Hello,

We inspect greenhouses, warehouses and plant rooms with our own pilots, our own fleet and our own repair benches. Twine, netting and leaves keep winding round the motor shafts of our present drones. We therefore want a hubless four-rotor camera drone: each rotor is an open ring in its duct, with no hub, shaft or strut in the airstream. We need 2,000 a year.

Ready to fly, it must fit a case tray of 380 x 330 x 60 mm and weigh no more than 650 g. Our chargers take four-cell, 14.8 V packs. We plan on 0.11 hours of hover a charge, at 160 W from the pack. Full thrust should be at least 1.8 times the weight, because doors and fans make draughts.

It carries the camera module that we already stock: 19 mm square, 9 mm deep, with an M12 lens 14 mm across. The pilot must be able to look straight down, and at least 25 degrees above level. The drone should hold its place indoors and outdoors, and hand over its recordings through USB-C.

It works in sun, dust and drizzle, and it brushes against racks. Nothing that spins may be within reach from the side.

Repairs are on our account. A technician with a screwdriver should be able to change a rotor without disturbing its motor, and a pilot should change the battery with bare hands. We would like 50 flight hours between changes of wearing parts in the rotor drive.

We aim to pay about 900 euros a drone, with the tooling spread over the first two years.

Regards,
Fleet engineering

The designer's answer:

**What the brief asks of each ring**

I aim at 500 g, and size hover at 1.4 N a rotor: 5.6 N in all, or 571 g. Thrust goes with speed squared, so 8,700 rpm in hover and 12,800 rpm at full speed give 1.4 and 3.0 N. I expect 29 and 57 mNm at the ring. Hover then takes 0.029 x 911 rad/s = 26 W of shaft power a rotor.

The pack follows from the hover time: 160 W x 0.11 h = 17.6 Wh. With a fifth left in the cells that is 22 Wh, or 1.5 Ah at 14.8 V.

**How large the ducts can be**

Two wings flank a 65 mm body, with two ducts in line in each. Bore sets length twice over.

| Bore | Width x length | Verdict |
|---|---|---|
| 120 mm | 374 x 334 mm | 4 mm too long for the tray |
| 110 mm | 354 x 314 mm | 8 mm for padding at each end |
| 100 mm | 334 x 294 mm | chosen; 18 mm for padding |

The motors sit inboard, where ducts and body leave a corner free. The drone lands on its flat belly.

**Turning a ring that has no shaft**

| Drive | For | Against |
|---|---|---|
| Magnets in the ring | no contact | a 1 x 5 mm magnet band weighs 12 g a ring; a purpose-made motor at 2,000 a year works against the price |
| Gear teeth on the rim | no slip | teeth run dry at 70 m/s, and a 0.8 mm hoop wall has no room for them |
| Tyred wheel on a bought motor | cheap, light, gives when grit passes | grip and wear must be managed |

I take the wheel. It is 28.5 mm across on a 104.5 mm track, a ratio of 3.67. A 3,800 rpm/V motor gives 9.2 mNm an ampere at the ring.

| Rotor axis | Needed | Available |
|---|---|---|
| Hover torque | 29 mNm | 30 rated |
| Torque at full speed | 57 mNm | 64 peak |
| Current at 64 mNm | 7 A | 20 A bridge, 8.5 A plug |
| Roller speed | 175,000 rpm | 400,000 rpm bearing |

**Grip on a wet track**

Fixed centres would need setting by hand and would lose pressure as the tyre wears. Instead each motor swings on an arm, and one spring in each wing presses both tyres outward. The spring gives 0.41 N/mm x 9 mm = 3.7 N.

The pivot lies on the side that the hoop comes from, so the tyre's pull F wedges it in. About the pivot, spring, pull and pressure have levers of 12.5, 29.8 and 9.9 mm. Pressure is therefore 4.7 + 3.0 F.

At 64 mNm, F is 1.2 N and the pressure 8.3 N, so a friction of 0.15 is enough. At a wet friction of 0.2, still to be measured, the spring alone would slip at 49 mNm; with the wedge the limit is about 120. The track stays matt, at Ra 1.6, to grip through a water film.

A slot stops the arm 0.7 mm back and 1.4 mm forward at the tyre. Braking eases the wedge, so the bridges brake with only 1.5 A.

**Carrying a ring at 70 m/s**

Grooved rollers would do everything with three wheels. But on an 8 mm roller a flank 0.5 mm deep changes the surface speed by an eighth, nearly 9 m/s of scrubbing. I separate the jobs. Two cylindrical rollers and the wheel centre the hoop. Three rollers above its flange carry the lift, and three below keep it there with 0.1 mm of play. On the flange the speed varies by about 2% across the 1.2 mm tread.

The hoop's ends reach 1 mm over the inlet's lip and the lower duct wall, with gaps of about 0.8 mm. That is a labyrinth against dust, and it is meant to catch a ring if a roller fails, which the rig must show.

**Blades hung from outside**

Four blades grow inward from a 0.85 mm rim and leave 11 mm open. A blade of 0.70 g at 31 mm presses outward with 39 N at full speed, so it thickens toward the rim. An aluminium hoop takes the load; its own spin stress is 2,700 x 70² = 13 MPa. Brass strips load it between the blades, to keep it round. Its bending under both, and the blades' buckling, must be worked out before the mould is cut.

**A camera between two cheeks**

The camera tilts on two 5 x 8 x 2.5 bearings. Even 25 g at the hood's end, 15.7 mm out, needs only 3.9 mNm; the servo is rated at 20. Its lead leaves through the hollow, slit idle trunnion. A soft silicone cradle carries the module, since the rings turn at 145 to 213 Hz.

**Pieces and how they are made**

| Pieces | Material | Process and what it asks |
|---|---|---|
| Shell with both wing decks | PA6-GF30 | moulded, 0.9 wall, 0.6° draft; conditioned, then roller and pivot seats drilled in one set-up |
| Rims, belly, cheeks | ASA, for sunlight | moulded |
| Wing covers, nose panel | PC | moulded |
| Hatch, belly panel; window | ASA; PC | cut from sheet |
| Rotors, wheels, roller trucks | PA6-GF30 | moulded; wheel bores and pin holes reamed |
| Tyres | TPU | moulded over the wheels |
| Hoops | aluminium 6061-T6 | bore, flange and track turned in one chucking; hard anodised |
| Carriers, arm pivots | aluminium 5052-H32 | laser-cut; turned and riveted |
| Trunnions, axle screws, roller pins | aluminium 7075-T6 | turned |
| Rollers | phenolic laminate | turned |
| Camera halves; pivot blocks | PC-ABS; acetal | moulded |
| Battery case and lid | PC-ABS V0 | moulded, welded |

Motors, servo, bearings, cells, video board, receivers and sensors are bought.

**Leads and air**

Three leads run from each motor into the body; the rear ones pass under the spar. None crosses a duct. The rings draw cooling air through meshed grilles over the motors and meshed vents in the body.

**Building and mending**

Belly, nose and drives lie in one nest, where their plugs are mated in the open; the shell comes down over them. Rings follow from below with their trucks, then the springs. The last three plugs go in through the roof's opening before its hatch is screwed on; wing undersides and battery come last.

To change a ring, undo seven screws for the underside, lift out the spring and undo three truck screws. The motor stays. The battery slides out of the tail when two tabs are pinched.

**Check against the brief**

| Target | Verdict |
|---|---|
| No hub, shaft or strut in the airstream | met: only blades reach into the ducts; twine at the 0.8 mm gaps is to be tested |
| Tray 380 x 330 x 60 mm | met: 334 x 294 x 47, over screw heads and camera travel |
| 650 g | to be tested: 500 nominal; adding up the pieces gives about 570 |
| 14.8 V pack | cells met: four in series; the pack balances itself and has no balance lead, so I must ask whether your chargers accept it |
| 0.11 h at 160 W | missed until the blades are reworked: on the cautious estimate below, the drone doesn't hover |
| Thrust 1.8 x weight | missed until the blades are reworked: 12 N against 5.6 N is 2.1 if they lift as expected, but only 0.6 on the cautious estimate below |
| Stocked camera module | size met: 19 x 19 x 9 mm, lens 14 mm; connector and signal must be checked against the video board |
| View down, and 25° up | met: 90° down, 30° up |
| Holding place; USB-C | floor sensor, satellite receiver and USB-C fitted; holding to be tested |
| Sun, dust, drizzle | to be tested: the nylon shell is in the sun too and needs a UV-stabilised grade, and fine dust passes the labyrinths |
| Brushing against racks | open: work out how far a knock bends the 0.9 mm skin, about 1.6 mm from the hoop's flange |
| Spinning parts out of reach from the side | met: deck and rim enclose the rings, from 18 to 38 mm up against their 25 to 35 |
| Rotor and battery changes | met |
| 50 h for drive parts | to be tested |
| 900 euros | not costed; quotes are needed, with tooling spread over 4,000 drones; bought motors, and metal pieces from bar, tube and sheet, serve it |

Lift is the first thing to prove: a more cautious estimate for these blades gives only 0.33 kg, which would not hover. The blades must be reworked until one ring on a rig lifts 1.8 x 5.6 / 4 = 2.5 N at full speed, and hovers on its share of the 160 W, before their mould is cut and the drone is released. If hover then takes more than the motor's 30 mNm, a stronger motor must be chosen, taller but no wider, as the hoop's flange runs close beside it; the 2.5 N grows with its weight. The model still has the blades before this rework, and the present motors. Tyres and rollers at 70 m/s are beyond usual practice and need a rig. Hover torque leaves 3% below the motors' steady rating, so with these motors mass must not grow past about 590 g, and motor cooling is unproven. A jammed ring may load a tyre with about 28 N, an estimate; tyre and carrier need a look afterwards. Filling a 0.9 mm shell must be settled with the moulder. The 32 fast bearings in each drone are the price's main risk.

design.py (build123d, millimetres) builds the pieces and their assembly, and ends with product, the parts list, where each made piece names the folder of its shop programs. Its other words: bodies: what moves as one, the first standing still; joins: how the copies of a body hold; joints: a tree, each at 0 in the pose drawn; stops: copies that meet at the end of a range; couples: gears, screws, belts and cables; springs: their two ends; cables: drawn only; order: each copy with the way it comes from, and how far; show: about six seconds of the product at work; set: formed after fitting; yearly: how many are made in a year; spec: the ratings, loads, sizes and flows of such a product; drives: what moves each axis; tools: tool points with their payload; balances: it walks, flies, swims or balances. Part 1 of 3:

FILE: design.py
"""Hubless camera quadcopter: four rim-driven ring rotors in two moulded wings.

The nose points to -y, the drone's own left is +x, and the belly lies on z = 0.
The large mouldings share that origin; the small pieces have their own.
"""
import functools
import math

from build123d import *


# Walls and draft
SHELL_WALL, BELLY_WALL, WALL, CLEAR_WALL, RIB = 0.9, 0.9, 1.0, 1.0, 0.9
DRAFT = 0.6
LEAN = math.tan(math.radians(DRAFT))
GLUE_GAP, DRILL_POINT = 0.05, 140

# Rotor pattern
ROTOR_X, ROTOR_Y, BORE_R = 108.5, 65.5, 50
CORNERS = {"front left": (1, -1), "front right": (-1, -1), "rear right": (-1, 1), "rear left": (1, 1)}
BLADE_ANGLE = 45

# Wing: a band with a crease; its lower lip lies in a plane that rises toward the tip
CREASE_Z, CEILING_Z = 23.5, 37
DECK_Z = CEILING_Z + SHELL_WALL
SKIRT_LEAN, EDGE_BREAK = 0.6, 0.8
LIP_Z, LIP_RISE = 15.3, 0.05  # height on the rotor line, and slope
LIP_WIDTH, LIP_HEIGHT, TONGUE_HEIGHT = 0.8, 1.25, 1.5  # the band below the crease is a moulding of its own
COVER_PLAY, COVER_LEDGE = 0.2, 1.5  # the cover lies in a rebate of the rim, and clamps it to the shell
COVER_LINE = (33.5, 57, 63)  # a fine bead across each cover: from x, to x, at y
# Outline from the front root to the rear one: (lip point, crease point), or (angle, lip radius, crease radius) about a duct
FRONT_ROOT = [((43, -113.5), (38, -124.5)), ((58, -111.8), (55, -122.8)), ((72, -112), (70, -123.8))]
FRONT_LOBE = [(-116, 54.2, 67.3), (-101, 52.6, 65.7), (-86, 52.2, 65.4), (-70, 52.2, 64.3), (-52, 52.2, 62.4),
              (-32, 52.2, 59.4), (-10, 52.2, 58.2), (12, 52.4, 58.7), (34, 54.4, 61.8), (52, 60, 68)]
WAIST = [((139, 1), (146, 2)), ((141, 17), (149.5, 15))]
REAR_LOBE = [(-36, 52.6, 60.8), (-15, 52.2, 58.2), (8, 52.8, 58.7), (28, 55.2, 61), (48, 56.5, 63.5), (68, 56.2, 65),
             (87, 54.6, 66), (108, 54, 65)]
REAR_ROOT = [((70, 108.6), (69, 121)), ((56, 107.4), (53, 119.7)), ((43, 107), (39, 119.5))]
GUSSET_X, GUSSET_Y = 34.6, ((-72, 70), (-108.5, 104))  # where the root facets end: at the lip, at the crease
SPAR, SPAR_EDGE = 0.9, [(0, 19.8), (36, 19.8), (46, 22.2), (80, 24), (138, 35.5)]  # one web from wing to wing, and (x, z) of its lower edge
AIR_WAYS, AIR_WAY_Z = [(-67, 67), (-104, -95), (-89, -79), (79, 89), (96, 101)], (14.5, 35.5)  # openings from the body into the wing
GRILLE_AT, GRILLE_RING_D, GRILLE_RING_Z = (54.5, 12), 17, 35.6  # a ring under the deck, over each motor
GRILLE_D, GRILLE_SLOT, GRILLE_PITCH, GRILLE_COUNT = 14, 2.6, 3.6, 4  # the rings draw cooling air through these and past the motors
GRILLE_MESH_D, VENT_MESH, MESH_T = 16, (8, 82), 0.2  # keeps grit and rain out
INLET_R, INLET_FLARE = 50, 2  # the inlet covers the rotor's rim

# Body
HALF_WIDTH, NOSE_Y, TAIL_Y, TOP_Z = 32.5, -115.7, 123, 46
ROOF_HALF, ROOF_FRONT_Y, ROOF_TAIL_Y, CORNER_R = 25, -100, 122.7, 2
FIN_Y, FIN_PITCH, FIN_COUNT, FIN_PROUD, VENT_COUNT, VENT_WIDTH = -90.5, 5, 41, 0.9, 16, 2  # ribbed side panels
HATCH_SIZE, HATCH_Y, HATCH_SCREW_PITCH, HATCH_BOSS_Z = (44, 76), -39, 69, 40  # the plugs are reached through it
PORT_AT, PORT_Z, PORT_HOLES = (17, -89), 40, 14  # service board under the roof
USB, USB_Y, LAMP_D, LAMP_Y = (9, 3.3), -1.5, 2.5, 2.8  # its USB-C receptacle and status lamp
CHIN_Y, CHIN_FOOT_Y, CHIN_Z, BELLY_EDGE = -112, -106, 7, 0.7
HEEL_Y, HEEL_Z = -114.6, 13.7  # the step under each cheek
RAMP_HALF, RAMP = 19.5, [(-107.5, 0.8), (-111.5, 3.7)]  # (y, z) of the ramp under the nose panel
NOSE_RIB_X, NOSE_RIB_KNEE = (22.5, 27), [(-113.6, 5.1), (-114.4, 6.6)]
SEAMS = [(-81, 27.5), (-54.5, 31), (46, 31.5), (73.5, 21)]  # (y, inner end)
SEAM_WIDTH, SEAM_DEPTH = 0.6, 0.2
TAIL_LIP = (39, 2)
PANEL_SIZE, PANEL_Y = (41.5, 24), -93
WINDOW_SIZE, WINDOW_Y = (20.5, 22), 64.5
LEDGE, SHEET, PANE_PLAY, PANE_R = 1.2, 1.0, 0.15, 1
VISOR_HALF, VISOR_ARC = 19, [(-113.3, 5.5), (-118.2, 19), (-118.4, 33)]
VISOR_RIB_X = 12

# Cheeks
CHEEK_X, CHEEK_Z, CHEEK_REAR_Y = (16.7, 34.4), 17.5, -115.9
CHEEK_FOOT_Y, CHEEK_BROW_Y, CHEEK_R, CHEEK_EAVE = -145.7, -152.3, 1.5, 0.8
CHEEK_BEAD, CHEEK_BEAD_Z, EAVE_R = 1.1, 19.2, 2  # the eave rounds the corner, and runs on down the outer edge of the face
CHEEK_BLEND = 1.3  # along the lower outer edge
RECESS_X, RECESS_Z = 23.6, (21.8, 34.8)
CHEEK_SCREWS, CHEEK_WELL_Z = [(21, -129), (21, -120.5)], 34.6
CHEEK_CABLE = (28, 26.5, 4)  # x, z and width of the cable notch
FAIRING_X, FAIRING_Y, FAIRING_TOP = (17.4, 31), (-149, -119), 45  # the roof runs out over each cheek and stiffens it

# Camera
PIVOT_Y, PIVOT_Z, TILT = -139, 29, 7
TILT_UP, TILT_DOWN, OVERRUN = 30, 90, 3  # from level, and on to the hard stops
STOP_X, STOP_RADII, STOP_LENGTH = (15.35, 16.3), (7.5, 10.5), 6  # ribs on the camera's sides meet a lug on the shell
CAMERA_HALF, CAMERA_HEIGHT, CAMERA_BACK, CAMERA_WALL = 15, 12.4, 11.5, 1.15
CAMERA_ROWS = [(0, 15, 12.4, 12.4), (3, 14.95, 11.7, 12.35), (6, 14.8, 9.8, 12.2), (8.5, 14.5, 7, 11.3), (10.5, 14, 3.5, 9)]  # (ahead, half width, up, down)
BARREL_D, BARREL_END, HOOD_D, HOOD_LENGTH, HOOD_SPIGOT, SPIGOT_LENGTH = 23.6, 12.5, 24.4, 3.2, 18, 1
GLASS_D, GLASS_T, GLASS_SEAT = 13, 0.8, 0.4
HOOD_INSIDE = [(11.7, HOOD_LENGTH), (10.7, 1.9), (9.3, 1.9), (9.3, 1.6), (7.8, 1.6), (7.8, 1.2), (GLASS_D / 2 + GLUE_GAP, 1.2),
               (GLASS_D / 2 + GLUE_GAP, GLASS_SEAT), (5.75, GLASS_SEAT), (5.75, -SPIGOT_LENGTH)]  # (radius, height) of its stepped bore
MODULE, MODULE_Y, LENS_D, LENS_END = 19, (-1.7, 7.3), 14, 10.7  # 19 mm camera module with an M12 lens
SWAY, LENS_RIB_TOP = 0.8, 11.4  # the module hangs this far clear of the ribs that catch it in a knock
CRADLE_BORE, CRADLE_WALL, CRADLE_HEIGHT, CRADLE_WEB, CRADLE_LIP = 13.4, 0.8, 3, 0.5, (10, 1.5)  # silicone, 25 Shore A, stretched on the lens
CRADLE_EYES, CRADLE_EYE_D, CRADLE_PIN_D = [(i * 11.9, j * 5.9) for i in (-1, 1) for j in (-1, 1)], 2.8, 1.3
CRADLE_AIM = 5.5  # the webs point this far to the side of the lens's axis, so that they hold against roll too
DAMPER, DAMPER_Y = (6, 5, 3), -0.5  # soft open-cell foam steadies the module's back: it sways at 30 to 60 Hz, under the rings' 145 to 213
BACK_RIB_X, COAX_Y = 6, 4.5  # behind the module
COAX_PLUG, COAX_SEAT = (9, 3.5, 1.6), 0.8  # it passes lengthwise through a tilt bearing
CAMERA_SCREWS = [(12.2, -9.6), (-12.2, -9.6)]
TRUNNION_D, COLLAR_D, FLATS = 5, 6.5, 5
TRUNNION_X = (13, 15, 17.4)  # inner end, end of the flats, bearing shoulder
TRUNNION_LENGTH, TRUNNION_BORE, TRUNNION_SLIT = 9, 3, 1.5  # the camera's lead is laid in through the slit
DRIVE_LENGTH = 11.3  # of the driven trunnion
SPLINE_TEETH, SPLINE_D, SPLINE_ROOT_D, SPLINE_LENGTH = 15, 3.9, 3.4, 3  # A15T servo spline with an M2 horn screw
PIVOT_BEARING = (5, 8, 2.5)  # MR85
BLOCK_HALF = 5
SERVO_X, SERVO_Y, SERVO_Z = (24.8, 32.4), (-144.5, -122), (22.5, 35.5)

# Ring rotor: four blades on a thin rim, bonded into a turned hoop on which its rollers and its drive wheel run
RING_Z, RING_TOP, RING_WALL, RUNNING_GAP = 27, 33.4, 0.85, 0.8
BLADE_ROWS = [(5.5, 2, 34), (6.5, 3.8, 34), (8.5, 5.6, 34), (12, 7.9, 33), (17, 10.4, 32), (23, 12.7, 30), (29, 14.1, 28),
              (35, 14.4, 26), (41, 13.6, 24), (46, 12, 22), (50.4, 10, 20)]  # (radius, width, pitch angle)
BLADE_TIP_Z, BLADE_ROOT_Z = 30, 30.7  # the free end hangs lower, so that spin and thrust bend a blade opposite ways
BLADE_THICK, BLADE_CAMBER = 0.8, 0.08  # a cambered plate with blunt edges
BLADE_LEAD = 0.05  # of the half width; it puts each section's centre of mass on the blade's radius
SWELL_R, BLADE_SWELL = 29, 0.55  # spinning presses a blade against the rim, so it thickens toward it
HOOP_BORE_R, FOOT_R, FOOT_TOP = 51.45, 51.7, 28.2  # a land behind each blade bears on the hoop's bore, and its foot lifts the hoop
LAND_WIDTH, KEY_WIDTH, KEY_DEPTH = 9, 2, 0.25
WEIGHT_ARC, WEIGHT_HEIGHT, WEIGHT_T = 30, 5, 0.5  # brass strips between the blades load the hoop evenly, so that it stays round

# Hoop and ring support. Each roller's axis lies along the face that it runs on, so that it rolls without boring
TRACK_R, TRACK_Z, HOOP_LEAD_IN = 52.25, 31.5, (0.2, 0.6)  # two radial rollers and the drive wheel run on the hoop's outside, in one plane
TRACK_RA = 1.6  # microns; the track is left matt, so that the tyre grips it through a film of water
FLANGE_R, FLANGE_Z, FLANGE_PLAY = 55.5, (27.8, 28.5), 0.1  # three rollers above its flange carry the lift, and three below keep it there
SHROUD_R, SHROUD_LAP = 51.75, 1  # the hoop's ends reach over the inlet's lip and the cover's duct: a labyrinth at each face
RADIAL_ROLLERS, TRUCK_ANGLES = (-70, 46), (-84, 57, 166)  # about a front duct, as near even as the wing has room
ROLLER_D, ROLLER_BORE, ROLLER_LEAD_IN = 8, 6.32, 0.3
ROLLER_BEARING, BEARING_FLANGE = (3.175, 6.35, 2.38), (7.5, 0.58)  # SFR144 turbine bearings, 1/8 x 1/4 x 3/32 inch; one in each roller
AXLE_D, AXLE_HEAD, AXLE_NIP, AXLE_THREAD = 3.16, (4.4, 1), 0.08, 3.5  # its journal is short by the nip, so that its head clamps the inner ring
AXLE_RELIEF, AXLE_SOCKET = (1.4, 1), (1.5, 1.3)  # diameter and length; across flats and depth
INSERT_D, INSERT_LENGTH, INSERT_HEAD, INSERT_BOSS = 3.2, 3.5, (4.6, 0.5), 6  # its head stops on the boss, and carries the inner ring
TRUCK_R, TRUCK_LEG, TRUCK_LAND = 55.9, (3, 4), (4, 0.3)  # the lands touch the inner rings only
TRUCK_SCREW_X, TRUCK_PEG_PITCH, TRUCK_PEG_D, TRUCK_FOOT = 5, 8, 1.8, 1.2
PIN_HEAD, PIN_JOURNAL, PIN_SHANK, PIN_GRIP = (4.2, 0.4), 2.4, (2, 3.1), 0.02  # knurled, and pressed in up to its shoulder

# Friction drive: each motor swings on its own arm, and one spring in each wing presses both tyres on their hoops
# Each pivot lies behind its wheel, on the side that the hoop comes from: the harder the tyre pulls, the harder the arm wedges it in
WHEEL_D, WHEEL_FACE, WHEEL_ANGLE = 28.5, 3, 135
TYRE_T, TYRE_KEY, TYRE_EDGE = 1, (0.3, 1), 0.4  # polyurethane, 95 Shore A, moulded over a rib on the wheel's rim
CENTRES, WHEEL_Z = TRACK_R + WHEEL_D / 2, TRACK_Z - WHEEL_FACE / 2  # the ratio is 3.67
ARM_PIVOT, ARM_EYE_R = (43.5, 14.5), 3.6
ARM_TRAVEL = (0.7, 1.4)  # at the tyre, back for swell and tolerance, and forward for give and wear too; the tail's slot ends it short of dead centre
ARM_RIB_Z = 31  # ribs tie the pivots' bosses and the tails' pegs to the spar and the body's wall
PIVOT_D, PIVOT_PLAY, PIVOT_LENGTH, PIVOT_COLLAR, PIVOT_BOSS = 3, 0.06, 12, (5.6, 0.8), 5
RIVET_D, RIVET_HEAD = 2.4, (3.8, 0.6)  # the pivot's tail
TAIL_REACH, TAIL_WEB = 12, 1.5  # from the pivot, and round the slot
TAIL_PEG_D, TAIL_SLOT, TAIL_PLAY, WASHER = 3, 3.4, 0.1, (5, 2.2, 0.3)  # ISO 7089 M2
SPRING_X, SPRING_Y, SPRING_TAB = 56, 8, (4.7, 4)  # the tabs fill the spring's bore, and hold its ends square on the sheet's edge
SPRING_D, SPRING_WIRE, SPRING_COILS, SPRING_FREE = 6, 0.5, 9, 25  # it gives the first grip, which the wedge builds on
CAP_HEAD, CAP_CLEAR = (3.8, 2), 2.2  # ISO 4762 M2, and its clearance hole

# Motors: 1404 outrunners, four M2 on a 9 mm circle below, two M2 5 mm apart on the bell
CARRIER_Z, CARRIER_T = 18.5, 1.0
MOTOR_Z, MOTOR_D, MOTOR_HEIGHT, MOTOR_BASE, SHAFT_D = CARRIER_Z + CARRIER_T, 18, 11.5, 3.4, 1.5
MOTOR_CIRCLE, BELL_HOLES, WHEEL_WEB, WHEEL_BORE = 9, 5, 1.3, 1.51
SEAT_AT, SEAT_R, LUG_R, LUG_ORBIT, LUG_ANGLES = (59.6, 16.6), 10, 2.3, 11, (0, 45, 90)
COOLER_AT, COOLER_R = (49.5, 18.5), 10.5
LEAD_Y, LEAD_Z, LEAD_D, UNDERPASS = 20.5, 21.2, 1.5, (36.3, -26.5, 17.5)  # the leads pass between pivot and tail, and the rear motor's under the spar

# Screws in plastic
SCREW_D, PILOT_D, CLEAR_D, BOSS_D = 2.2, 1.75, 2.5, 4.4
SMALL_D, SMALL_PILOT, SMALL_CLEAR, SMALL_BOSS = 1.7, 1.35, 1.9, 3.6
COVER_SCREWS, WELL_Z, WELL_D = [(48, -96), (48, 96), (38.5, -34), (38.5, 34), (116, 0)], 26, 4.2
RIM_BOSSES = {-1: (59.2, -56), 1: (59.6, -46)}  # (radius, angle) about the front and the rear duct; they hold the wing's tips shut
RIM_PILOT = 7  # depth of their pilot holes
DUCT_TOP, INLET_Z = RING_Z - RUNNING_GAP, RING_TOP + RUNNING_GAP
EAR_X, EAR_Y, EAR_T, LOCATOR_Y = 36.5, 74, 1.4, 92

# Boards
STACK_Y, BOARD_R, STACK_HOLES = -29, 2, 25.5  # M2 on a 25.5 mm square
MOTOR_BOARD, MOTOR_BOARD_Z = (61, 56, 1.2), 9.8
FLIGHT_BOARD, FLIGHT_BOARD_Z, GROMMET_HOLE, GROMMET_TOP = (32, 35, 1.0), 17, 3.4, 19.5  # it passes between the motor sockets
MOTOR_SOCKETS = {-1: (23, STACK_Y + 21.5), 1: (23, STACK_Y - 7)}  # front and rear motors, on each side
SIGNAL_SOCKETS = {"link": (0, -14.5, 0), "video": (-13, -4.7, 90), "servo": (-13, 4.7, 90), "radio": (13, -4.7, 90), "satellite": (13, 4.7, 90),
                  "floor": (-5.2, 14.5, 0), "service": (4.2, 14.5, 0)}  # on the flight board
LINK_SOCKET_Y = -24  # on the motor board
VIDEO_Y, VIDEO_Z, VIDEO_SIZE, VIDEO_COAX, VIDEO_USB = -81, 6.5, 31, (4.8, 12.8), (-5.5, 12.8)  # both sockets lie under the hatch
VIDEO_SHIELD, VIDEO_SHIELD_Y, COOLER = (20, 2.5), -4, (20, 5, 6)  # width and height; width, height of the fins and of the fan
MOTOR_SOCKET, MOTOR_PLUG_TOP, SIGNAL_PLUG_TOP = (12.65, 5.8, 9.9), 16.5, 6.3  # Micro-Fit 3.0 (43650-0315) and JST SH
VIDEO_SOCKET, VIDEO_PLUG_TOP = (7, 2.9, 2.3), 3  # JST SUR: no other plug enters the one outlet that has the pack's voltage
SENSOR_Z, SENSOR_HOLES = 5.5, 14.5
RADIO_AT, AERIAL_AT, SATELLITE_Y = (0, -66), (22, -66), -88.6

# Battery
PACK_HALF, PACK_Y, PACK_Z, PACK_PLAY = 19.4, (3.5, 123.5), (9, 40.8), 0.3  # the cells have a tenth of their height to swell
PACK_WALL, PACK_FLOOR, LID_T = 1.15, 1, 0.9
PLUG_SIZE, PLUG_NOSE, PLUG_Z = (10.2, 5.2), (8.4, 3.8, 6), MOTOR_BOARD_Z + MOTOR_BOARD[2] + 2.6  # XT30
SOCKET_Y, OVERTRAVEL, PLUG_BODY = 0.9, 1.2, 6  # the barbs catch this far before the plug bottoms
PLUG_Y, PLUG_FLOAT, PLUG_LEAD_IN = SOCKET_Y + OVERTRAVEL, 0.5, 0.6  # the plug finds its socket: its board floats on two stepped spacers
GUARD, GUARD_Y, GUARD_Z, GUARD_SCREW_X = (34, 1.2, 26), PLUG_Y + PLUG_BODY, 10.6, 9.5  # the protection board stands behind the plug, and carries it
SPACER_D, SPIGOT_D, SPIGOT_PLAY = 5, 3, 0.1
BAY_PAD, BAY_PAD_Z = (30, 10, 4), 32  # foam on the spar, squeezed by a quarter: it holds the barbs against the tail wall
LID_LIP, WELD_RIDGE = 1.1, (0.5, 0.3)  # width and height of the lid's energy director, which melts down in the weld
CELL_PAD, CELLS = (32, 20, 1), (35, 72, 28)
CELLS_Y = GUARD_Y + GUARD[1] + CELL_PAD[2] + CELLS[1] / 2  # their place brings the centre of mass between the rotors
BUTTON_D, BUTTON_Z = 8, 22
LATCH_X, LATCH_ROOT_Y, LATCH_END_Y, LATCH_T, LATCH_HEIGHT = 21.7, 101, 135, 2.2, 9
BARB, CATCH_Y, GRIP_LIP = 1.2, 121.85, 1.4  # 4 N on each tab frees it
MOUTH_HALF = LATCH_X + LATCH_T  # the latch arms lie against its sides
RAIL_X, RAIL_Y, GUSSET_Z, RAIL_GUSSETS = 17.5, (8, TAIL_Y - 0.7), 7, (10, 80)  # rails below and keepers above run unbroken from the mouth
RUNNER_HEIGHT, RUNNER_NOSE = 1, (0.8, 7)  # two runners under the case steer it between the rails

BELOW = (Align.CENTER, Align.CENTER, Align.MIN)
ABOVE = (Align.CENTER, Align.CENTER, Align.MAX)


def polar(radius, angle, x=0, y=0):
    return x + radius * math.cos(math.radians(angle)), y + radius * math.sin(math.radians(angle))


def by_duct(radius, angle, side=1, end=-1):
    """A place about the front left duct, mirrored to the duct on that side and end."""
    x, y = polar(radius, angle, ROTOR_X, -ROTOR_Y)
    return side * x, -end * y


def lip_height(x):
    return LIP_Z + LIP_RISE * (x - ROTOR_X)


def wedge_angle(centres):
    """At an arm's pivot, between its ring's axis and its wheel's, when these stand so far apart; 0 is dead centre."""
    arm, span = math.dist(ARM_PIVOT, (WHEEL_X, WHEEL_Y)), math.dist(ARM_PIVOT, (ROTOR_X, ROTOR_Y))
    return math.degrees(math.acos((arm ** 2 + span ** 2 - centres ** 2) / (2 * arm * span)))


def cheek_face_y(z):
    return CHEEK_FOOT_Y + (CHEEK_BROW_Y - CHEEK_FOOT_Y) * (z - CHEEK_Z) / (CEILING_Z - CHEEK_Z)


ENDS = (-1, 1)
DUCTS = [(ROTOR_X, end * ROTOR_Y) for end in ENDS]
WHEEL_X, WHEEL_Y = by_duct(CENTRES, WHEEL_ANGLE, end=1)
SPRING_Z, TAIL_AT = CARRIER_Z + CARRIER_T / 2, (ARM_PIVOT[0], ARM_PIVOT[1] + TAIL_REACH)
ARM_SWING, ARM_FEED = wedge_angle(CENTRES + ARM_TRAVEL[0]) - wedge_angle(CENTRES), wedge_angle(CENTRES) - wedge_angle(CENTRES - ARM_TRAVEL[1])
ROLLER_ORBIT, ROLLER_WIDTH = TRACK_R + ROLLER_D / 2, ROLLER_BEARING[2] - BEARING_FLANGE[1]
AXLE_Z = TRACK_Z + ROLLER_BEARING[2] / 2
INSERT_MOUTH, INSERT_FLOOR = AXLE_Z + INSERT_HEAD[1], AXLE_Z + INSERT_LENGTH + 1
PIN_Z = (FLANGE_Z[1] + ROLLER_D / 2, FLANGE_Z[0] - FLANGE_PLAY - ROLLER_D / 2)  # the lift roller and the keeper
TRUCK_MIDDLE = TRUCK_LAND[1] + TRUCK_LEG[0] / 2
TRUCK_PEGS = [(TRUCK_MIDDLE, way * TRUCK_PEG_PITCH / 2) for way in ENDS]
TRUCK_HOLES = [by_duct(math.hypot(TRUCK_R + x, y), a + math.degrees(math.atan2(y, TRUCK_R + x)), end=end)
               for end in ENDS for a in TRUCK_ANGLES for x, y in (*TRUCK_PEGS, (TRUCK_SCREW_X, 0))]
PIVOT_MOUTH, PIVOT_FLOOR = MOTOR_Z + PIVOT_COLLAR[1] + 0.3, MOTOR_Z + PIVOT_LENGTH + 3
KEEPER_Z = PACK_Z[1] + LID_T + PACK_PLAY + 0.1
CRADLE_Z = CRADLE_WALL - MODULE_Y[0]
RIM_SCREWS = [by_duct(*RIM_BOSSES[end], end=end) for end in ENDS]
GRILLES = [(GRILLE_AT[0], end * GRILLE_AT[1]) for end in ENDS]
HATCH_SCREWS = [(0, HATCH_Y + end * HATCH_SCREW_PITCH / 2) for end in ENDS]
PORT_SCREWS = [(PORT_AT[0], PORT_AT[1] + end * PORT_HOLES / 2) for end in ENDS]
STOP_Y = PIVOT_Y + polar(STOP_RADII[1], TILT_UP + OVERRUN)[1]
STOP_Z = PIVOT_Z + polar(STOP_LENGTH, TILT_DOWN + OVERRUN)[1] - polar(STOP_RADII[1], TILT_DOWN + OVERRUN)[0]
STACK = [(i * STACK_HOLES / 2, j * STACK_HOLES / 2) for i in ENDS for j in ENDS]
WING_ROWS = [*FRONT_ROOT, *[(polar(lip, a, *DUCTS[0]), polar(crease, a, *DUCTS[0])) for a, lip, crease in FRONT_LOBE], *WAIST,
             *[(polar(lip, a, *DUCTS[1]), polar(crease, a, *DUCTS[1])) for a, lip, crease in REAR_LOBE], *REAR_ROOT]
LIP, CREASE = 0, 1
LIP_PLANE = Plane(origin=(ROTOR_X, 0, LIP_Z), x_dir=(1, 0, LIP_RISE), z_dir=(-LIP_RISE, 0, 1))


# ---------------------------------------------------------------- sketches and features

def wing_plan(level, z, inset=0.0, root=None, knee=None, foot=28.0):
    """The left wing's outline at its lip or crease, drawn in by inset (root and knee: on its root facets) and closed at x = foot.
    At the lip, z counts from the lip's plane."""
    root = inset if root is None else root
    knee = root if knee is None else knee
    points = [Vector(row[level]) for row in WING_ROWS]
    steps = [math.dist(a[CREASE], b[CREASE]) for a, b in zip(WING_ROWS, WING_ROWS[1:])]
    stations = [sum(steps[:k]) for k in range(len(points))]
    curve = Edge.make_spline(points, parameters=stations)
    inward = [Vector(0, 0, 1).cross(curve.tangent_at(p)) for p in points]
    drawn = [p + n * inset for p, n in zip(points, inward)]
    knees = []
    for k, end, y in zip((0, -1), ENDS, GUSSET_Y[level]):
        along = (Vector(GUSSET_X, y) - points[k]).normalized()
        across = Vector(0, 0, end).cross(along)
        band = Vector(0, 0, 1).cross(inward[k])
        drawn[k] += band * ((root - inward[k].dot(across) * inset) / band.dot(across))
        knees.append(drawn[k] + along * ((y - end * knee - drawn[k].Y) / along.Y))
    lift = lambda p: Vector(p.X, p.Y, z + (lip_height(p.X) if level == LIP else 0))
    closing = [lift(p) for p in (drawn[-1], knees[1], Vector(foot, knees[1].Y), Vector(foot, knees[0].Y), knees[0], drawn[0])]
    band = Edge.make_spline([lift(p) for p in drawn], parameters=stations)
    return Face(Wire([band, *(Edge.make_line(a, b) for a, b in zip(closing, closing[1:]))]))


def cover_plan(z, inset, foot):
    """The opening inside the rim's lip, drawn in by inset."""
    return wing_plan(LIP, z, LIP_WIDTH + inset, 1.2 + inset, 1.5 + inset, foot)


def oblong(x0, x1, y0, y1, z, r=0.0):
    """A level rectangle at height z, with corners of radius r."""
    with BuildSketch(Plane.XY.offset(z)) as sketch:
        with Locations(((x0 + x1) / 2, (y0 + y1) / 2)):
            if r:
                RectangleRounded(abs(x1 - x0), abs(y1 - y0), r)
            else:
                Rectangle(abs(x1 - x0), abs(y1 - y0))
    return sketch.sketch.face()


def pane(size, y, grow, z, r=PANE_R):
    """The outline of a sheet panel on the centre line, grown all round."""
    return oblong(-size[0] / 2 - grow, size[0] / 2 + grow, y - size[1] / 2 - grow, y + size[1] / 2 + grow, z, r)


def port_outline(grow):
    """The service board's receptacle and lamp."""
    with Locations((0, USB_Y)):
        SlotOverall(USB[0] + 2 * grow, USB[1] + 2 * grow)
    with Locations((0, LAMP_Y)):
        Circle(LAMP_D / 2 + grow)


def spline_outline(play=0.0):
    """The servo spline's corners."""
    return [polar((SPLINE_ROOT_D if k % 2 else SPLINE_D) / 2 - play, 180 * k / SPLINE_TEETH) for k in range(2 * SPLINE_TEETH)]


def outline(plane, points):
    return Face(Wire.make_polygon([plane.from_local_coords(p) for p in points]))


def rib(x0, x1, y0, y1, tip, root, mode=Mode.ADD):
    """A drafted rib or notch: x0..x1 by y0..y1 at height tip, growing toward height root."""
    g = abs(root - tip) * LEAN
    (x0, x1), (y0, y1) = sorted((x0, x1)), sorted((y0, y1))
    loft([oblong(x0, x1, y0, y1, tip), oblong(x0 - g, x1 + g, y0 - g, y1 + g, root)], ruled=True, mode=mode)


def block(x0, x1, y0, y1, z0, z1, mode=Mode.ADD):
    with Locations(((x0 + x1) / 2, (y0 + y1) / 2, (z0 + z1) / 2)):
        Box(abs(x1 - x0), abs(y1 - y0), abs(z1 - z0), mode=mode)


def posts(spots, d, tip, root, mode=Mode.ADD):
    """Drafted posts or cored holes: diameter d at height tip, growing toward height root."""
    radii = (d / 2, d / 2 + abs(root - tip) * LEAN)
    with Locations(*[(x, y, min(tip, root)) for x, y in spots]):
        Cone(*(radii if tip < root else radii[::-1]), abs(root - tip), align=BELOW, mode=mode)


def pins(spots, d, z0, z1, mode=Mode.ADD):
    """Straight pins or holes."""
    with Locations(*[(x, y, min(z0, z1)) for x, y in spots]):
        Cylinder(d / 2, abs(z1 - z0), align=BELOW, mode=mode)


def pilots(spots, d, mouth, floor, lead_in=0.3):
    """Cored holes for screws or inserts, with a lead-in."""
    way = math.copysign(1, floor - mouth)
    if abs(floor - mouth) > 4:
        posts(spots, d - abs(floor - mouth) * LEAN, floor, mouth, Mode.SUBTRACT)
    else:
        pins(spots, d, mouth, floor, Mode.SUBTRACT)
    with Locations(*[Location((x, y, mouth), (0 if way > 0 else 180, 0, 0)) for x, y in spots]):
        Cone(d / 2 + lead_in, d / 2 - lead_in / 3, 0.4, align=BELOW, mode=Mode.SUBTRACT)


def point_length(d):
    """Of a drill."""
    return d / 2 / math.tan(math.radians(DRILL_POINT / 2))


def drilled(spots, d, mouth, floor):
    """Blind holes that end in the drill's point."""
    pins(spots, d, mouth, floor, Mode.SUBTRACT)
    with Locations(*[Location((x, y, floor), (0 if floor > mouth else 180, 0, 0)) for x, y in spots]):
        Cone(d / 2, 0, point_length(d), align=BELOW, mode=Mode.SUBTRACT)


def turned(profile):
    """Revolves a profile of (radius, height) about z."""
    revolve(outline(Plane.XZ, profile), Axis.Z)


def foam_pad(size):
    with BuildPart() as pad:
        with BuildSketch():
            RectangleRounded(*size[:2], PANE_R)
        extrude(amount=size[2])
    return pad.part


def other_hand(piece):
    with BuildPart() as mirrored:
        add(piece)
        mirror(about=Plane.YZ, mode=Mode.REPLACE)
    return mirrored.part


# ---------------------------------------------------------------- shell and wings

def shoulder(inset):
    """(x, z) at the foot and the top of the slope from the deck to the roof."""
    return (HALF_WIDTH - (DECK_Z - CREASE_Z) * LEAN - inset, DECK_Z - 0.45 * inset), (ROOF_HALF - 0.45 * inset, TOP_Z - inset)


def spine_sections(inset, bottom=CREASE_Z):
    """The upper body: upright to the deck, then sloping to the roof."""
    (foot, foot_z), (top, top_z) = shoulder(inset)
    lean, r = HALF_WIDTH - foot, CORNER_R - inset
    return [oblong(inset - HALF_WIDTH, HALF_WIDTH - inset, NOSE_Y + inset, TAIL_Y - inset, bottom, r),
            oblong(-foot, foot, NOSE_Y + lean, TAIL_Y - lean, foot_z, r), oblong(-top, top, ROOF_FRONT_Y + 0.45 * inset, ROOF_TAIL_Y - inset, top_z, r)]


def deck_fittings():
    """What hangs from the roof and the left wing's deck: the spar, and seats for the motors' arms, the cover and the belly."""
    pivots, tails, ears = ([(x, end * y) for end in ENDS] for x, y in (ARM_PIVOT, TAIL_AT, (EAR_X, EAR_Y)))
    root, wall, spar_end = CEILING_Z + 0.3, HALF_WIDTH - 0.3, SPAR_EDGE[-1][0]
    web = [*SPAR_EDGE, (spar_end, root), (wall, root), (ROOF_HALF - 0.3, TOP_Z - 0.6), (0, TOP_Z - 0.6)]
    with BuildPart() as fittings:
        rib(0, spar_end, -SPAR / 2, SPAR / 2, SPAR_EDGE[0][1], TOP_Z)
        extrude(outline(Plane.XZ, web), SPAR, both=True, mode=Mode.INTERSECT)
        rib(TAIL_AT[0] - RIB / 2, TAIL_AT[0] + RIB / 2, -TAIL_AT[1], TAIL_AT[1], ARM_RIB_Z, root)
        for x, y in pivots + tails:
            rib(HALF_WIDTH - SHELL_WALL, x, y - RIB / 2, y + RIB / 2, ARM_RIB_Z, root)
        posts(pivots, PIVOT_BOSS, PIVOT_MOUTH, root)
        posts(tails, TAIL_PEG_D, MOTOR_Z + TAIL_PLAY, root)
        pins(tails, TAIL_PEG_D, CARRIER_Z - TAIL_PLAY, MOTOR_Z + TAIL_PLAY)
        posts(COVER_SCREWS, SMALL_BOSS, WELL_Z, root)
        posts(ears, BOSS_D, CREASE_Z, root)
        for end, (x, y) in zip(ENDS, tails):
            rib(x - 0.4, x + 0.4, y - WASHER[0] / 2, y + WASHER[0] / 2, MOTOR_Z + TAIL_PLAY, root)  # the arm slides between this rib and the washer
            rib(wall, EAR_X, end * EAR_Y - 0.4, end * EAR_Y + 0.4, CREASE_Z + 1, root)
        drilled(pivots, PIVOT_D, PIVOT_MOUTH, PIVOT_FLOOR)
        pilots(pivots, PIVOT_D, PIVOT_MOUTH, PIVOT_MOUTH + 1)
        pilots(tails, SMALL_PILOT, CARRIER_Z - TAIL_PLAY, MOTOR_Z + 9, 0.15)
        pilots(COVER_SCREWS, SMALL_PILOT, WELL_Z, WELL_Z + 6.5)
        pilots(ears, PILOT_D, CREASE_Z, CREASE_Z + 10)
    return fittings.part


def inlet_body(wall, bottom=INLET_Z):
    """The air's way through a bell-mouthed inlet, grown by wall."""
    r, knee, top = INLET_R + wall, DECK_Z - INLET_FLARE - 0.4 * wall, DECK_Z - 0.7 * wall
    with BuildPart() as inlet:
        turned([(0, bottom), (r, bottom), (r, knee), (r + top - knee, top), (0, top)])
    return inlet.part


def wing_deck():
    rollers = [by_duct(ROLLER_ORBIT, a, end=end) for a in RADIAL_ROLLERS for end in ENDS]
    inlet, throat = inlet_body(SHELL_WALL), inlet_body(0)
    with BuildPart() as room:
        loft([wing_plan(CREASE, CREASE_Z, SHELL_WALL, foot=HALF_WIDTH),
              wing_plan(CREASE, CEILING_Z, SKIRT_LEAN + SHELL_WALL, foot=HALF_WIDTH + 0.15)], ruled=True)
        # A rib ties each roller's boss, and the inboard truck's seat, to the nearest wall
        for end in ENDS:
            for a in RADIAL_ROLLERS:
                with Locations(Pos(*by_duct(ROLLER_ORBIT, a, end=end)) * Rot(0, 0, -end * a)):
                    block(0, 12, -RIB / 2, RIB / 2, INSERT_MOUTH + 1, DECK_Z, Mode.SUBTRACT)
            x, y = by_duct(TRUCK_R + TRUCK_SCREW_X + 2.5, TRUCK_ANGLES[-1], end=end)
            block(0, x, y - RIB / 2, y + RIB / 2, AIR_WAY_Z[1] + 0.1, DECK_Z, Mode.SUBTRACT)
    with BuildPart() as wing:
        loft([wing_plan(CREASE, CREASE_Z), wing_plan(CREASE, DECK_Z - EDGE_BREAK, SKIRT_LEAN),
              wing_plan(CREASE, DECK_Z, SKIRT_LEAN + EDGE_BREAK)], ruled=True)
        add(room.part, mode=Mode.SUBTRACT)
        # Bell-mouthed inlets; their lips dip inside the hoops, and catch a ring if a roller fails
        with Locations(*DUCTS):
            add(inlet)
            add(throat, mode=Mode.SUBTRACT)
        with Locations(*[(x, y, DECK_Z) for x, y in rollers]):
            Cone(INSERT_BOSS / 2, INSERT_BOSS / 2 - 1.2, INSERT_FLOOR + point_length(INSERT_D) + SHELL_WALL - DECK_Z, align=BELOW)
        posts(rollers, INSERT_BOSS, INSERT_MOUTH, CEILING_Z + 0.1)
        drilled(rollers, INSERT_D, INSERT_MOUTH, INSERT_FLOOR)
        # Grilles, each with a ring round its mesh
        pins(GRILLES, GRILLE_RING_D + 2 * RIB, GRILLE_RING_Z, CEILING_Z)
        pins(GRILLES, GRILLE_RING_D, GRILLE_RING_Z, CEILING_Z, Mode.SUBTRACT)
        with BuildSketch(Plane.XY.offset(CEILING_Z)):
            for k in range(GRILLE_COUNT):
                off = (k - (GRILLE_COUNT - 1) / 2) * GRILLE_PITCH
                with Locations(*[(x, y + off) for x, y in GRILLES]):
                    SlotOverall(math.sqrt((GRILLE_D - GRILLE_SLOT) ** 2 - 4 * off ** 2) + GRILLE_SLOT, GRILLE_SLOT)
        extrude(amount=SHELL_WALL, mode=Mode.SUBTRACT)
        pins(RIM_SCREWS + TRUCK_HOLES, SMALL_CLEAR, CEILING_Z, DECK_Z, Mode.SUBTRACT)
    return wing.part


def fairing_sections(inset, bottom):
    (x0, x1), (foot, brow) = FAIRING_X, FAIRING_Y
    run = (brow - foot) / (FAIRING_TOP - DECK_Z)
    return [oblong(x0 + 0.05 * up + inset, x1 - 0.8 * up - 1.3 * inset, foot + run * (up + inset), ROOF_FRONT_Y + 1, DECK_Z + up)
            for up in (bottom - DECK_Z, FAIRING_TOP - DECK_Z - inset)]


def cheek_seats(root, mode=Mode.ADD):
    """The screws' bosses, and the rib that holds the servo down."""
    rib(SERVO_X[0] + 3, SERVO_X[0] + 3 + RIB, SERVO_Y[0] + 2, SERVO_Y[1] - 2, SERVO_Z[1] + 0.1, root, mode)
    for x, y in CHEEK_SCREWS:
        with Locations(Pos(x, y) * Rot(0, 0, 180)):
            posts([(0, 0)], SMALL_BOSS + 2 * RIB, CHEEK_WELL_Z, root, mode)


def cheek_roof():
    """The prong of the shell that covers the left cheek and shuts its pivot block and servo in, before it is hollowed."""
    x0, x1 = CHEEK_X
    front = CHEEK_BROW_Y - CHEEK_EAVE
    with BuildPart() as roof:
        extrude(oblong(x0, x1, front, NOSE_Y + 1.2, CEILING_Z), SHELL_WALL)
        fillet(roof.edges().filter_by(Axis.Z).group_by(Axis.Y)[0].sort_by(Axis.X)[-1], EAVE_R)
        fillet(roof.edges().filter_by(Axis.Z).group_by(Axis.Y)[-1], 1)
        chamfer(roof.faces().sort_by(Axis.Z)[-1].edges(), 0.4)
        loft(fairing_sections(0, DECK_Z - 0.1), ruled=True)
        z = RECESS_Z[1] + 0.1
        brow = [(cheek_face_y(z), z), (CHEEK_BROW_Y, CEILING_Z), (CHEEK_BROW_Y + 1.8, CEILING_Z), (cheek_face_y(z) + 1, z)]
        extrude(outline(Plane.YZ.offset(x0 + 0.1), brow), RECESS_X - x0 - 0.1, dir=(1, 0, 0))
        rib(x0 + 0.1, x0 + 1.1, CHEEK_BROW_Y + 1.2, PIVOT_Y + BLOCK_HALF - 0.1, z, CEILING_Z)
        cheek_seats(CEILING_Z)
        lug = [(STOP_X[0], STOP_Z), (x0 - 0.2, STOP_Z), (x0 - 0.2, CEILING_Z), (x0 + 0.6, CEILING_Z), (x0 + 0.6, DECK_Z), (STOP_X[0], DECK_Z)]
        extrude(outline(Plane.XZ.offset(-STOP_Y), lug), PIVOT_Y + STOP_RADII[1] - STOP_Y, dir=(0, 1, 0))
    return roof.part

def make_shell():
    side = lambda z: HALF_WIDTH - 0.15 + (ROOF_HALF - HALF_WIDTH + 0.15) * (z - DECK_Z) / (TOP_Z - DECK_Z)
    low, high = DECK_Z + 1.7, TOP_Z - 1.5
    fin = [(side(DECK_Z) - 0.6, DECK_Z - 0.2), (side(low) + FIN_PROUD + 0.6, DECK_Z - 0.2), (side(low) + FIN_PROUD, low),
           (side(high) + FIN_PROUD, high), (side(high) - 0.3, high)]
    with BuildPart() as fairing_room:
        loft(fairing_sections(SHELL_WALL, CEILING_Z), ruled=True)
        cheek_seats(TOP_Z, Mode.SUBTRACT)
    with BuildPart() as half:
        loft(spine_sections(0), ruled=True)
        split(bisect_by=Plane.YZ)
        # Ribbed side panel
        extrude([outline(Plane.XZ.offset(-FIN_Y - k * FIN_PITCH), fin) for k in range(FIN_COUNT)], RIB, dir=(0, 1, 0))
        add([wing_deck(), cheek_roof()])
        loft(spine_sections(SHELL_WALL), ruled=True, mode=Mode.SUBTRACT)
        add(fairing_room.part, mode=Mode.SUBTRACT)
        posts(CHEEK_SCREWS, SMALL_BOSS, CHEEK_WELL_Z + WALL, TOP_Z, Mode.SUBTRACT)
        pins(CHEEK_SCREWS, SMALL_CLEAR, CHEEK_WELL_Z, DECK_Z, Mode.SUBTRACT)
        for y0, y1 in AIR_WAYS:
            rib(HALF_WIDTH - 2, HALF_WIDTH + 0.5, y0, y1, AIR_WAY_Z[1], CREASE_Z, Mode.SUBTRACT)
        # Vents between the ribs, the way into the cheek, and the battery's mouth and keeper
        with Locations(*[((side(low + 1) + side(high)) / 2, FIN_Y + (k + 0.5) * FIN_PITCH + RIB / 2, DECK_Z + 0.3) for k in range(VENT_COUNT)]):
            Box(side(low + 1) - side(high), VENT_WIDTH, TOP_Z - DECK_Z, align=BELOW, mode=Mode.SUBTRACT)
        rib(CHEEK_X[0], HALF_WIDTH - 2.2, NOSE_Y - 1, NOSE_Y + 2, CEILING_Z, CREASE_Z, Mode.SUBTRACT)
        rib(-1, MOUTH_HALF, TAIL_Y - 4, TAIL_Y + 1, KEEPER_Z, CREASE_Z, Mode.SUBTRACT)
        rib(RAIL_X, RAIL_X + RIB, RAIL_Y[0], ROOF_TAIL_Y - 0.4, KEEPER_Z, TOP_Z - 0.6)
        add(deck_fittings())
    with BuildPart() as shell:
        add([half.part, other_hand(half.part)])
        # Rebated opening for the hatch, with two ears for its screws
        ledge_z = TOP_Z - SHEET
        extrude(pane(HATCH_SIZE, HATCH_Y, PANE_PLAY + RIB, ledge_z - SHELL_WALL, 2), SHEET + 0.3)
        extrude(pane(HATCH_SIZE, HATCH_Y, -LEDGE, ledge_z - SHELL_WALL), SHEET + SHELL_WALL, mode=Mode.SUBTRACT)
        extrude(pane(HATCH_SIZE, HATCH_Y, PANE_PLAY, ledge_z), SHEET, mode=Mode.SUBTRACT)
        for end, (x, y) in zip(ENDS, HATCH_SCREWS):
            block(x - SMALL_BOSS / 2 - 0.3, x + SMALL_BOSS / 2 + 0.3, y, y + end * 3, ledge_z - SHELL_WALL, ledge_z)
        posts(HATCH_SCREWS, SMALL_BOSS, HATCH_BOSS_Z, ledge_z)
        pilots(HATCH_SCREWS, SMALL_PILOT, ledge_z, HATCH_BOSS_Z)
        # Seat and openings for the service board
        posts(PORT_SCREWS, SMALL_BOSS, PORT_Z, TOP_Z - 0.6)
        pilots(PORT_SCREWS, SMALL_PILOT, PORT_Z, TOP_Z - SHELL_WALL)
        with BuildSketch(Plane((*PORT_AT, TOP_Z))):
            port_outline(0.15)
        extrude(amount=-SHELL_WALL, mode=Mode.SUBTRACT)
    return shell.part


def make_roof_hatch():
    with BuildPart() as hatch:
        with BuildSketch():
            RectangleRounded(*HATCH_SIZE, PANE_R)
            with GridLocations(0, HATCH_SCREW_PITCH, 1, 2):
                Circle(SMALL_CLEAR / 2, mode=Mode.SUBTRACT)
        extrude(amount=SHEET)
    return hatch.part


@functools.cache
def make_rim_left():
    tongue = SHELL_WALL + 0.15
    with BuildPart() as room:
        loft([wing_plan(LIP, LIP_HEIGHT, 0, 0.45, 0.5, 30), wing_plan(CREASE, CREASE_Z, tongue + 1.1, knee=3.6, foot=30),
              wing_plan(CREASE, CREASE_Z + 2, tongue + 1.05, knee=3.55, foot=30)], ruled=True)
        split(bisect_by=LIP_PLANE.offset(CLEAR_WALL + RIB))
        posts(RIM_SCREWS, SMALL_BOSS + 0.6, CREASE_Z + 1, LIP_Z, Mode.SUBTRACT)  # a plinth for each boss
    with BuildPart() as rim:
        loft([wing_plan(LIP, 0), wing_plan(CREASE, CREASE_Z)], ruled=True)
        loft([wing_plan(CREASE, CREASE_Z, tongue), wing_plan(CREASE, CREASE_Z + TONGUE_HEIGHT, tongue + 0.2)], ruled=True)
        split(bisect_by=Plane.YZ.offset(HALF_WIDTH + 0.2))
        add(room.part, mode=Mode.SUBTRACT)
        posts(RIM_SCREWS, SMALL_BOSS, CEILING_Z, CREASE_Z)
        pilots(RIM_SCREWS, SMALL_PILOT, CEILING_Z, CEILING_Z - RIM_PILOT)
        # Rebate for the cover; its ledge gives way to the ducts
        extrude(cover_plan(-1, 0, 30), CLEAR_WALL + 1, dir=(0, 0, 1), mode=Mode.SUBTRACT)
        extrude(cover_plan(0, COVER_LEDGE, 30), CLEAR_WALL + RIB + 0.5, dir=(0, 0, 1), mode=Mode.SUBTRACT)
        pins(DUCTS, 2 * (BORE_R + CLEAR_WALL + COVER_PLAY), 0, CREASE_Z, Mode.SUBTRACT)
    return rim.part


def make_rim_right():
    return other_hand(make_rim_left())


@functools.cache
def make_cover_left():
    below = lip_height(0) - 2
    with BuildPart() as cover:
        extrude(cover_plan(0, COVER_PLAY, HALF_WIDTH + 0.1), CLEAR_WALL, dir=(0, 0, 1))
        posts(DUCTS, 2 * (BORE_R - 0.1 + CLEAR_WALL), DUCT_TOP, below)
        posts(COVER_SCREWS, WELL_D + 2 * CLEAR_WALL, WELL_Z, below)
        split(bisect_by=LIP_PLANE)
        x0, x1, y = COVER_LINE
        bead = [(x, lip_height(x) + up) for x, up in ((x0, 0.2), (x0, -0.3), (x1, -0.3), (x1, 0.2))]
        extrude(outline(Plane.XZ.offset(-y), bead), RIB, dir=(0, 1, 0))
        posts(DUCTS, 2 * (BORE_R - 0.1), DUCT_TOP, below, Mode.SUBTRACT)
        posts(COVER_SCREWS, WELL_D, WELL_Z - CLEAR_WALL, below, Mode.SUBTRACT)
        pins(COVER_SCREWS, SMALL_CLEAR, below, WELL_Z, Mode.SUBTRACT)
    return cover.part


def make_cover_right():
    return other_hand(make_cover_left())


# ---------------------------------------------------------------- belly and nose

@functools.cache
def belly_body(inset=0.0):
    """The belly's outer body, or with an inset the room in it."""
    foot = HALF_WIDTH - CREASE_Z * LEAN - inset
    half = lambda z: foot + z * LEAN
    tail = lambda z: TAIL_Y - inset - (CREASE_Z - z) * LEAN
    r = CORNER_R - inset
    rows = [(inset, CHIN_FOOT_Y + 0.45 * inset, BELLY_EDGE), (inset + BELLY_EDGE, CHIN_FOOT_Y + 0.45 * inset - 0.6, 0),
            (CHIN_Z + 0.4 * inset, CHIN_Y + inset, 0), (CREASE_Z, CHIN_Y + inset - 0.2, 0)]
    brow_y = lambda z: NOSE_Y + inset + (CREASE_Z - z) * LEAN
    heel = [(HEEL_Z + inset, HEEL_Y + 1.05 * inset), (CHEEK_Z, brow_y(CHEEK_Z)), (CREASE_Z, brow_y(CREASE_Z))]
    ramp = [(z + 0.8 * inset, y + 0.65 * inset) for y, z in RAMP] + [(CHIN_Z + 2, CHIN_Y + inset - 0.15)]
    nose_rib = [(inset + 0.1, CHIN_FOOT_Y - 0.6 + 0.45 * inset), *[(z + 0.7 * inset, y + 0.85 * inset) for y, z in NOSE_RIB_KNEE],
                (CHEEK_Z + 1, brow_y(CHEEK_Z) + 0.02)]
    with BuildPart() as body:
        loft([oblong(edge - half(z), half(z) - edge, y, tail(z) - edge, z, r) for z, y, edge in rows], ruled=True)
        loft([oblong(-half(z), half(z), y, CHIN_FOOT_Y, z, r) for z, y in heel], ruled=True)
        loft([oblong(inset - RAMP_HALF - z * LEAN, RAMP_HALF - inset + z * LEAN, y, CHIN_FOOT_Y + 1, z) for z, y in ramp], ruled=True)
        for way in ENDS:
            loft([oblong(way * (NOSE_RIB_X[0] + inset - z * LEAN), way * (NOSE_RIB_X[1] - inset + z * LEAN), y, CHIN_FOOT_Y + 1, z)
                  for z, y in nose_rib], ruled=True)
    return body.part


def belly_fittings():
    """What stands on the belly's left half: posts for the boards, a rail for the battery, and ears for the shell."""
    stack, video = ([(x, y + middle) for x, y in STACK if x > 0] for middle in (STACK_Y, VIDEO_Y))
    ears = [(EAR_X, end * EAR_Y) for end in ENDS]
    floor, shelf, wall = BELLY_WALL - 0.3, SHEET + BELLY_WALL, HALF_WIDTH - 0.8
    with BuildPart() as fittings:
        x, y = video[0]
        block(x - SMALL_BOSS / 2 - 0.4, PANEL_SIZE[0] / 2, y - SMALL_BOSS / 2 - 0.4, y + SMALL_BOSS / 2 + 0.4, SHEET, shelf)  # a tab over the belly panel
        for spots, boss, pilot, z, base in ((stack, BOSS_D, PILOT_D, MOTOR_BOARD_Z, BELLY_WALL), (video[:1], SMALL_BOSS, SMALL_PILOT, VIDEO_Z, shelf),
                                            (video[1:], SMALL_BOSS, SMALL_PILOT, VIDEO_Z, BELLY_WALL),
                                            ([(SENSOR_HOLES, WINDOW_Y)], SMALL_BOSS, SMALL_PILOT, SENSOR_Z, BELLY_WALL)):
            posts(spots, boss, z, base - 0.3)
            pilots(spots, pilot, z, base)
        rib(RAIL_X, RAIL_X + RIB, *RAIL_Y, PACK_Z[0], floor)
        for y in RAIL_GUSSETS:
            rib(RAIL_X + 0.4, wall, y, y + RIB, GUSSET_Z, floor)
        pins(ears, 5.6, CREASE_Z - EAR_T, CREASE_Z)
        for end in ENDS:
            block(HALF_WIDTH - 0.5, EAR_X, end * EAR_Y - 2.8, end * EAR_Y + 2.8, CREASE_Z - EAR_T, CREASE_Z)
            # Locating rib, which stands up into the shell
            y = end * LOCATOR_Y
            rib(HALF_WIDTH - 3, wall, y, y + RIB, CREASE_Z, floor)
            nose = [(HALF_WIDTH - x, CREASE_Z + z) for x, z in ((3, 0), (SHELL_WALL + 0.15, 0), (SHELL_WALL + 0.2, 1.2), (1.9, 2), (2.95, 2))]
            extrude(outline(Plane.XZ.offset(-y), nose), RIB, dir=(0, 1, 0))
        pins(ears, CLEAR_D, CREASE_Z - EAR_T, CREASE_Z, Mode.SUBTRACT)
    return fittings.part


def belly_notches():
    """The left half's panel seams, and its way for the spar, the cooling air and the motor leads."""
    with BuildPart() as notches:
        for y, x in SEAMS:
            block(x, HALF_WIDTH, y, y + SEAM_WIDTH, 0, SEAM_DEPTH)
            extrude(outline(Plane.XZ.offset(-y), [(HALF_WIDTH - 1.1, 0), (HALF_WIDTH, 0), (HALF_WIDTH, 3), (HALF_WIDTH - 0.42, 3), (HALF_WIDTH - 0.45, 0.8)]),
                    SEAM_WIDTH, dir=(0, 1, 0))
        rib(HALF_WIDTH - 2, HALF_WIDTH + 1, *AIR_WAYS[0], AIR_WAY_Z[0], CREASE_Z)
    return notches.part


def make_belly():
    panes = ((PANEL_SIZE, PANEL_Y), (WINDOW_SIZE, WINDOW_Y))
    fittings, notches = belly_fittings(), belly_notches()
    with BuildPart() as belly:
        add(belly_body())
        add(belly_body(BELLY_WALL), mode=Mode.SUBTRACT)
        block(-TAIL_LIP[0] / 2, TAIL_LIP[0] / 2, TAIL_Y - 1.3, TAIL_Y + TAIL_LIP[1], 0, BELLY_WALL)
        # Rebated openings for the belly panel and the window
        extrude([pane(*at, WALL, 0.7, 2) for at in panes], SHEET + BELLY_WALL - 0.7)
        extrude([pane(*at, PANE_PLAY, 0) for at in panes], SHEET, mode=Mode.SUBTRACT)
        extrude([pane(*at, -LEDGE, 0) for at in panes], SHEET + BELLY_WALL, mode=Mode.SUBTRACT)
        # The battery's mouth, and the way for its runners
        rib(-PACK_HALF - PACK_PLAY, PACK_HALF + PACK_PLAY, TAIL_Y - 1.6, TAIL_Y + 1, PACK_Z[0], CREASE_Z, Mode.SUBTRACT)
        add([fittings, other_hand(fittings)])
        block(0.05 - RAIL_X, RAIL_X - 0.05, TAIL_Y - 1.6, TAIL_Y + 1, PACK_Z[0] - RUNNER_HEIGHT - PACK_PLAY, PACK_Z[0], Mode.SUBTRACT)
        add([notches, other_hand(notches)], mode=Mode.SUBTRACT)
    return belly.part


def make_belly_panel():
    with BuildPart() as panel:
        with BuildSketch():
            RectangleRounded(*PANEL_SIZE, PANE_R)
        extrude(amount=SHEET)
    return panel.part


def make_belly_window():
    with BuildPart() as window:
        with BuildSketch():
            RectangleRounded(*WINDOW_SIZE, PANE_R)
        extrude(amount=SHEET)
    return window.part


def visor_profile(thick):
    with BuildSketch(Plane.YZ) as profile:
        with BuildLine():
            front = ThreePointArc(*VISOR_ARC)
            back = ThreePointArc(*[(y + thick, z) for y, z in VISOR_ARC])
            Line(front @ 0, back @ 0)
            Line(front @ 1, back @ 1)
        make_face()
    return profile.sketch


def make_nose_panel():
    wall_y = NOSE_Y - GLUE_GAP
    with BuildPart() as panel:
        extrude(visor_profile(1.2), VISOR_HALF, both=True)
        for way in ENDS:
            block(way * (CHEEK_X[0] - 0.3), way * VISOR_HALF, NOSE_Y - 5, NOSE_Y + 1, CHEEK_Z - 0.3, TOP_Z, Mode.SUBTRACT)
            block(way * VISOR_RIB_X, way * (VISOR_RIB_X + 1.2), VISOR_ARC[1][0] + 0.3, wall_y, VISOR_ARC[1][1], CREASE_Z - 0.3)
        block(-VISOR_RIB_X, VISOR_RIB_X, VISOR_ARC[1][0] + 0.3, wall_y, VISOR_ARC[1][1], VISOR_ARC[1][1] + 1.2)
    return panel.part


def cheek_sections(inset):
    x0, x1 = CHEEK_X[0] + inset, CHEEK_X[1] - inset
    rows = [(CHEEK_Z + inset, CHEEK_BLEND - 0.4 * inset), (CHEEK_Z + CHEEK_BLEND + 0.6 * inset, 0), (CEILING_Z, 0)]
    return [oblong(x0 + (CEILING_Z - z) * LEAN + 0.1 * edge, x1 - (CEILING_Z - z) * LEAN - edge, cheek_face_y(z) + 1.06 * inset,
                   CHEEK_REAR_Y - inset - (CEILING_Z - z) * LEAN, z, CHEEK_R - inset) for z, edge in rows]


@functools.cache
def make_cheek_left():
    x0, x1 = CHEEK_X
    floor = CHEEK_Z + WALL - 0.3
    x, z, width = CHEEK_CABLE
    with BuildPart() as bead:
        loft([oblong(RECESS_X, x1 - (CEILING_Z - z) * LEAN - 0.02, cheek_face_y(z) - proud, cheek_face_y(z) + 2 * EAVE_R, z, EAVE_R)
              for z, proud in ((CHEEK_BEAD_Z, 0.5), (CEILING_Z, CHEEK_EAVE - 0.05))], ruled=True)
        inner, blend = x1 - CHEEK_BEAD, [polar(EAVE_R, a, x1 - CHEEK_BEAD - EAVE_R - 0.2, CEILING_Z - EAVE_R + 0.2) for a in (5, 35, 65)]
        with BuildSketch(Plane.XZ):
            with BuildLine():
                ThreePointArc(*blend)
                Polyline(blend[-1], (x1, blend[-1][1]), (x1, CHEEK_BEAD_Z), (inner, CHEEK_BEAD_Z), blend[0])
            make_face()
        extrude(amount=-2 * CHEEK_BROW_Y, mode=Mode.INTERSECT)
    with BuildPart() as cheek:
        loft(cheek_sections(0), ruled=True)
        add(bead.part)
        loft(cheek_sections(WALL), ruled=True, mode=Mode.SUBTRACT)
        # Groove for the pivot block's foot, and the servo's bed and end stop
        for x_rib in (RECESS_X - 1.3 - RIB, RECESS_X + 0.1):
            rib(x_rib, x_rib + RIB, CHEEK_FOOT_Y + 0.4, PIVOT_Y + BLOCK_HALF, RECESS_Z[0] - 0.05, floor)
        for y in (SERVO_Y[0] + 4, SERVO_Y[1] - 4):
            rib(RECESS_X + 0.6, x1 - WALL, y, y + RIB, SERVO_Z[0], floor)
        rib(SERVO_X[0], x1 - WALL, SERVO_Y[1] + 0.15, SERVO_Y[1] + 0.15 + RIB, SERVO_Z[0] + 2.5, floor)
        posts(CHEEK_SCREWS, SMALL_BOSS, CHEEK_WELL_Z, floor)
        pilots(CHEEK_SCREWS, SMALL_PILOT, CHEEK_WELL_Z, CHEEK_WELL_Z - 8)
        rib(x0 - 1, RECESS_X + 0.05, CHEEK_BROW_Y - 1, PIVOT_Y + BLOCK_HALF + 0.05, RECESS_Z[0] - 0.05, CEILING_Z, Mode.SUBTRACT)
        rib(x - width / 2, x + width / 2, CHEEK_REAR_Y - 2, CHEEK_REAR_Y + 1, z - width / 2, CEILING_Z, Mode.SUBTRACT)
    return cheek.part


def make_cheek_right():
    return other_hand(make_cheek_left())


def recess_section(x, inset, front=0.0):
    """The pivot block's outline across the cheek at x."""
    z0, z1, rear = RECESS_Z[0] + inset, RECESS_Z[1] - inset, PIVOT_Y + BLOCK_HALF - inset
    return outline(Plane.YZ.offset(x), [(cheek_face_y(z0) - front, z0), (rear, z0), (rear, z1), (cheek_face_y(z1) - front, z1)])
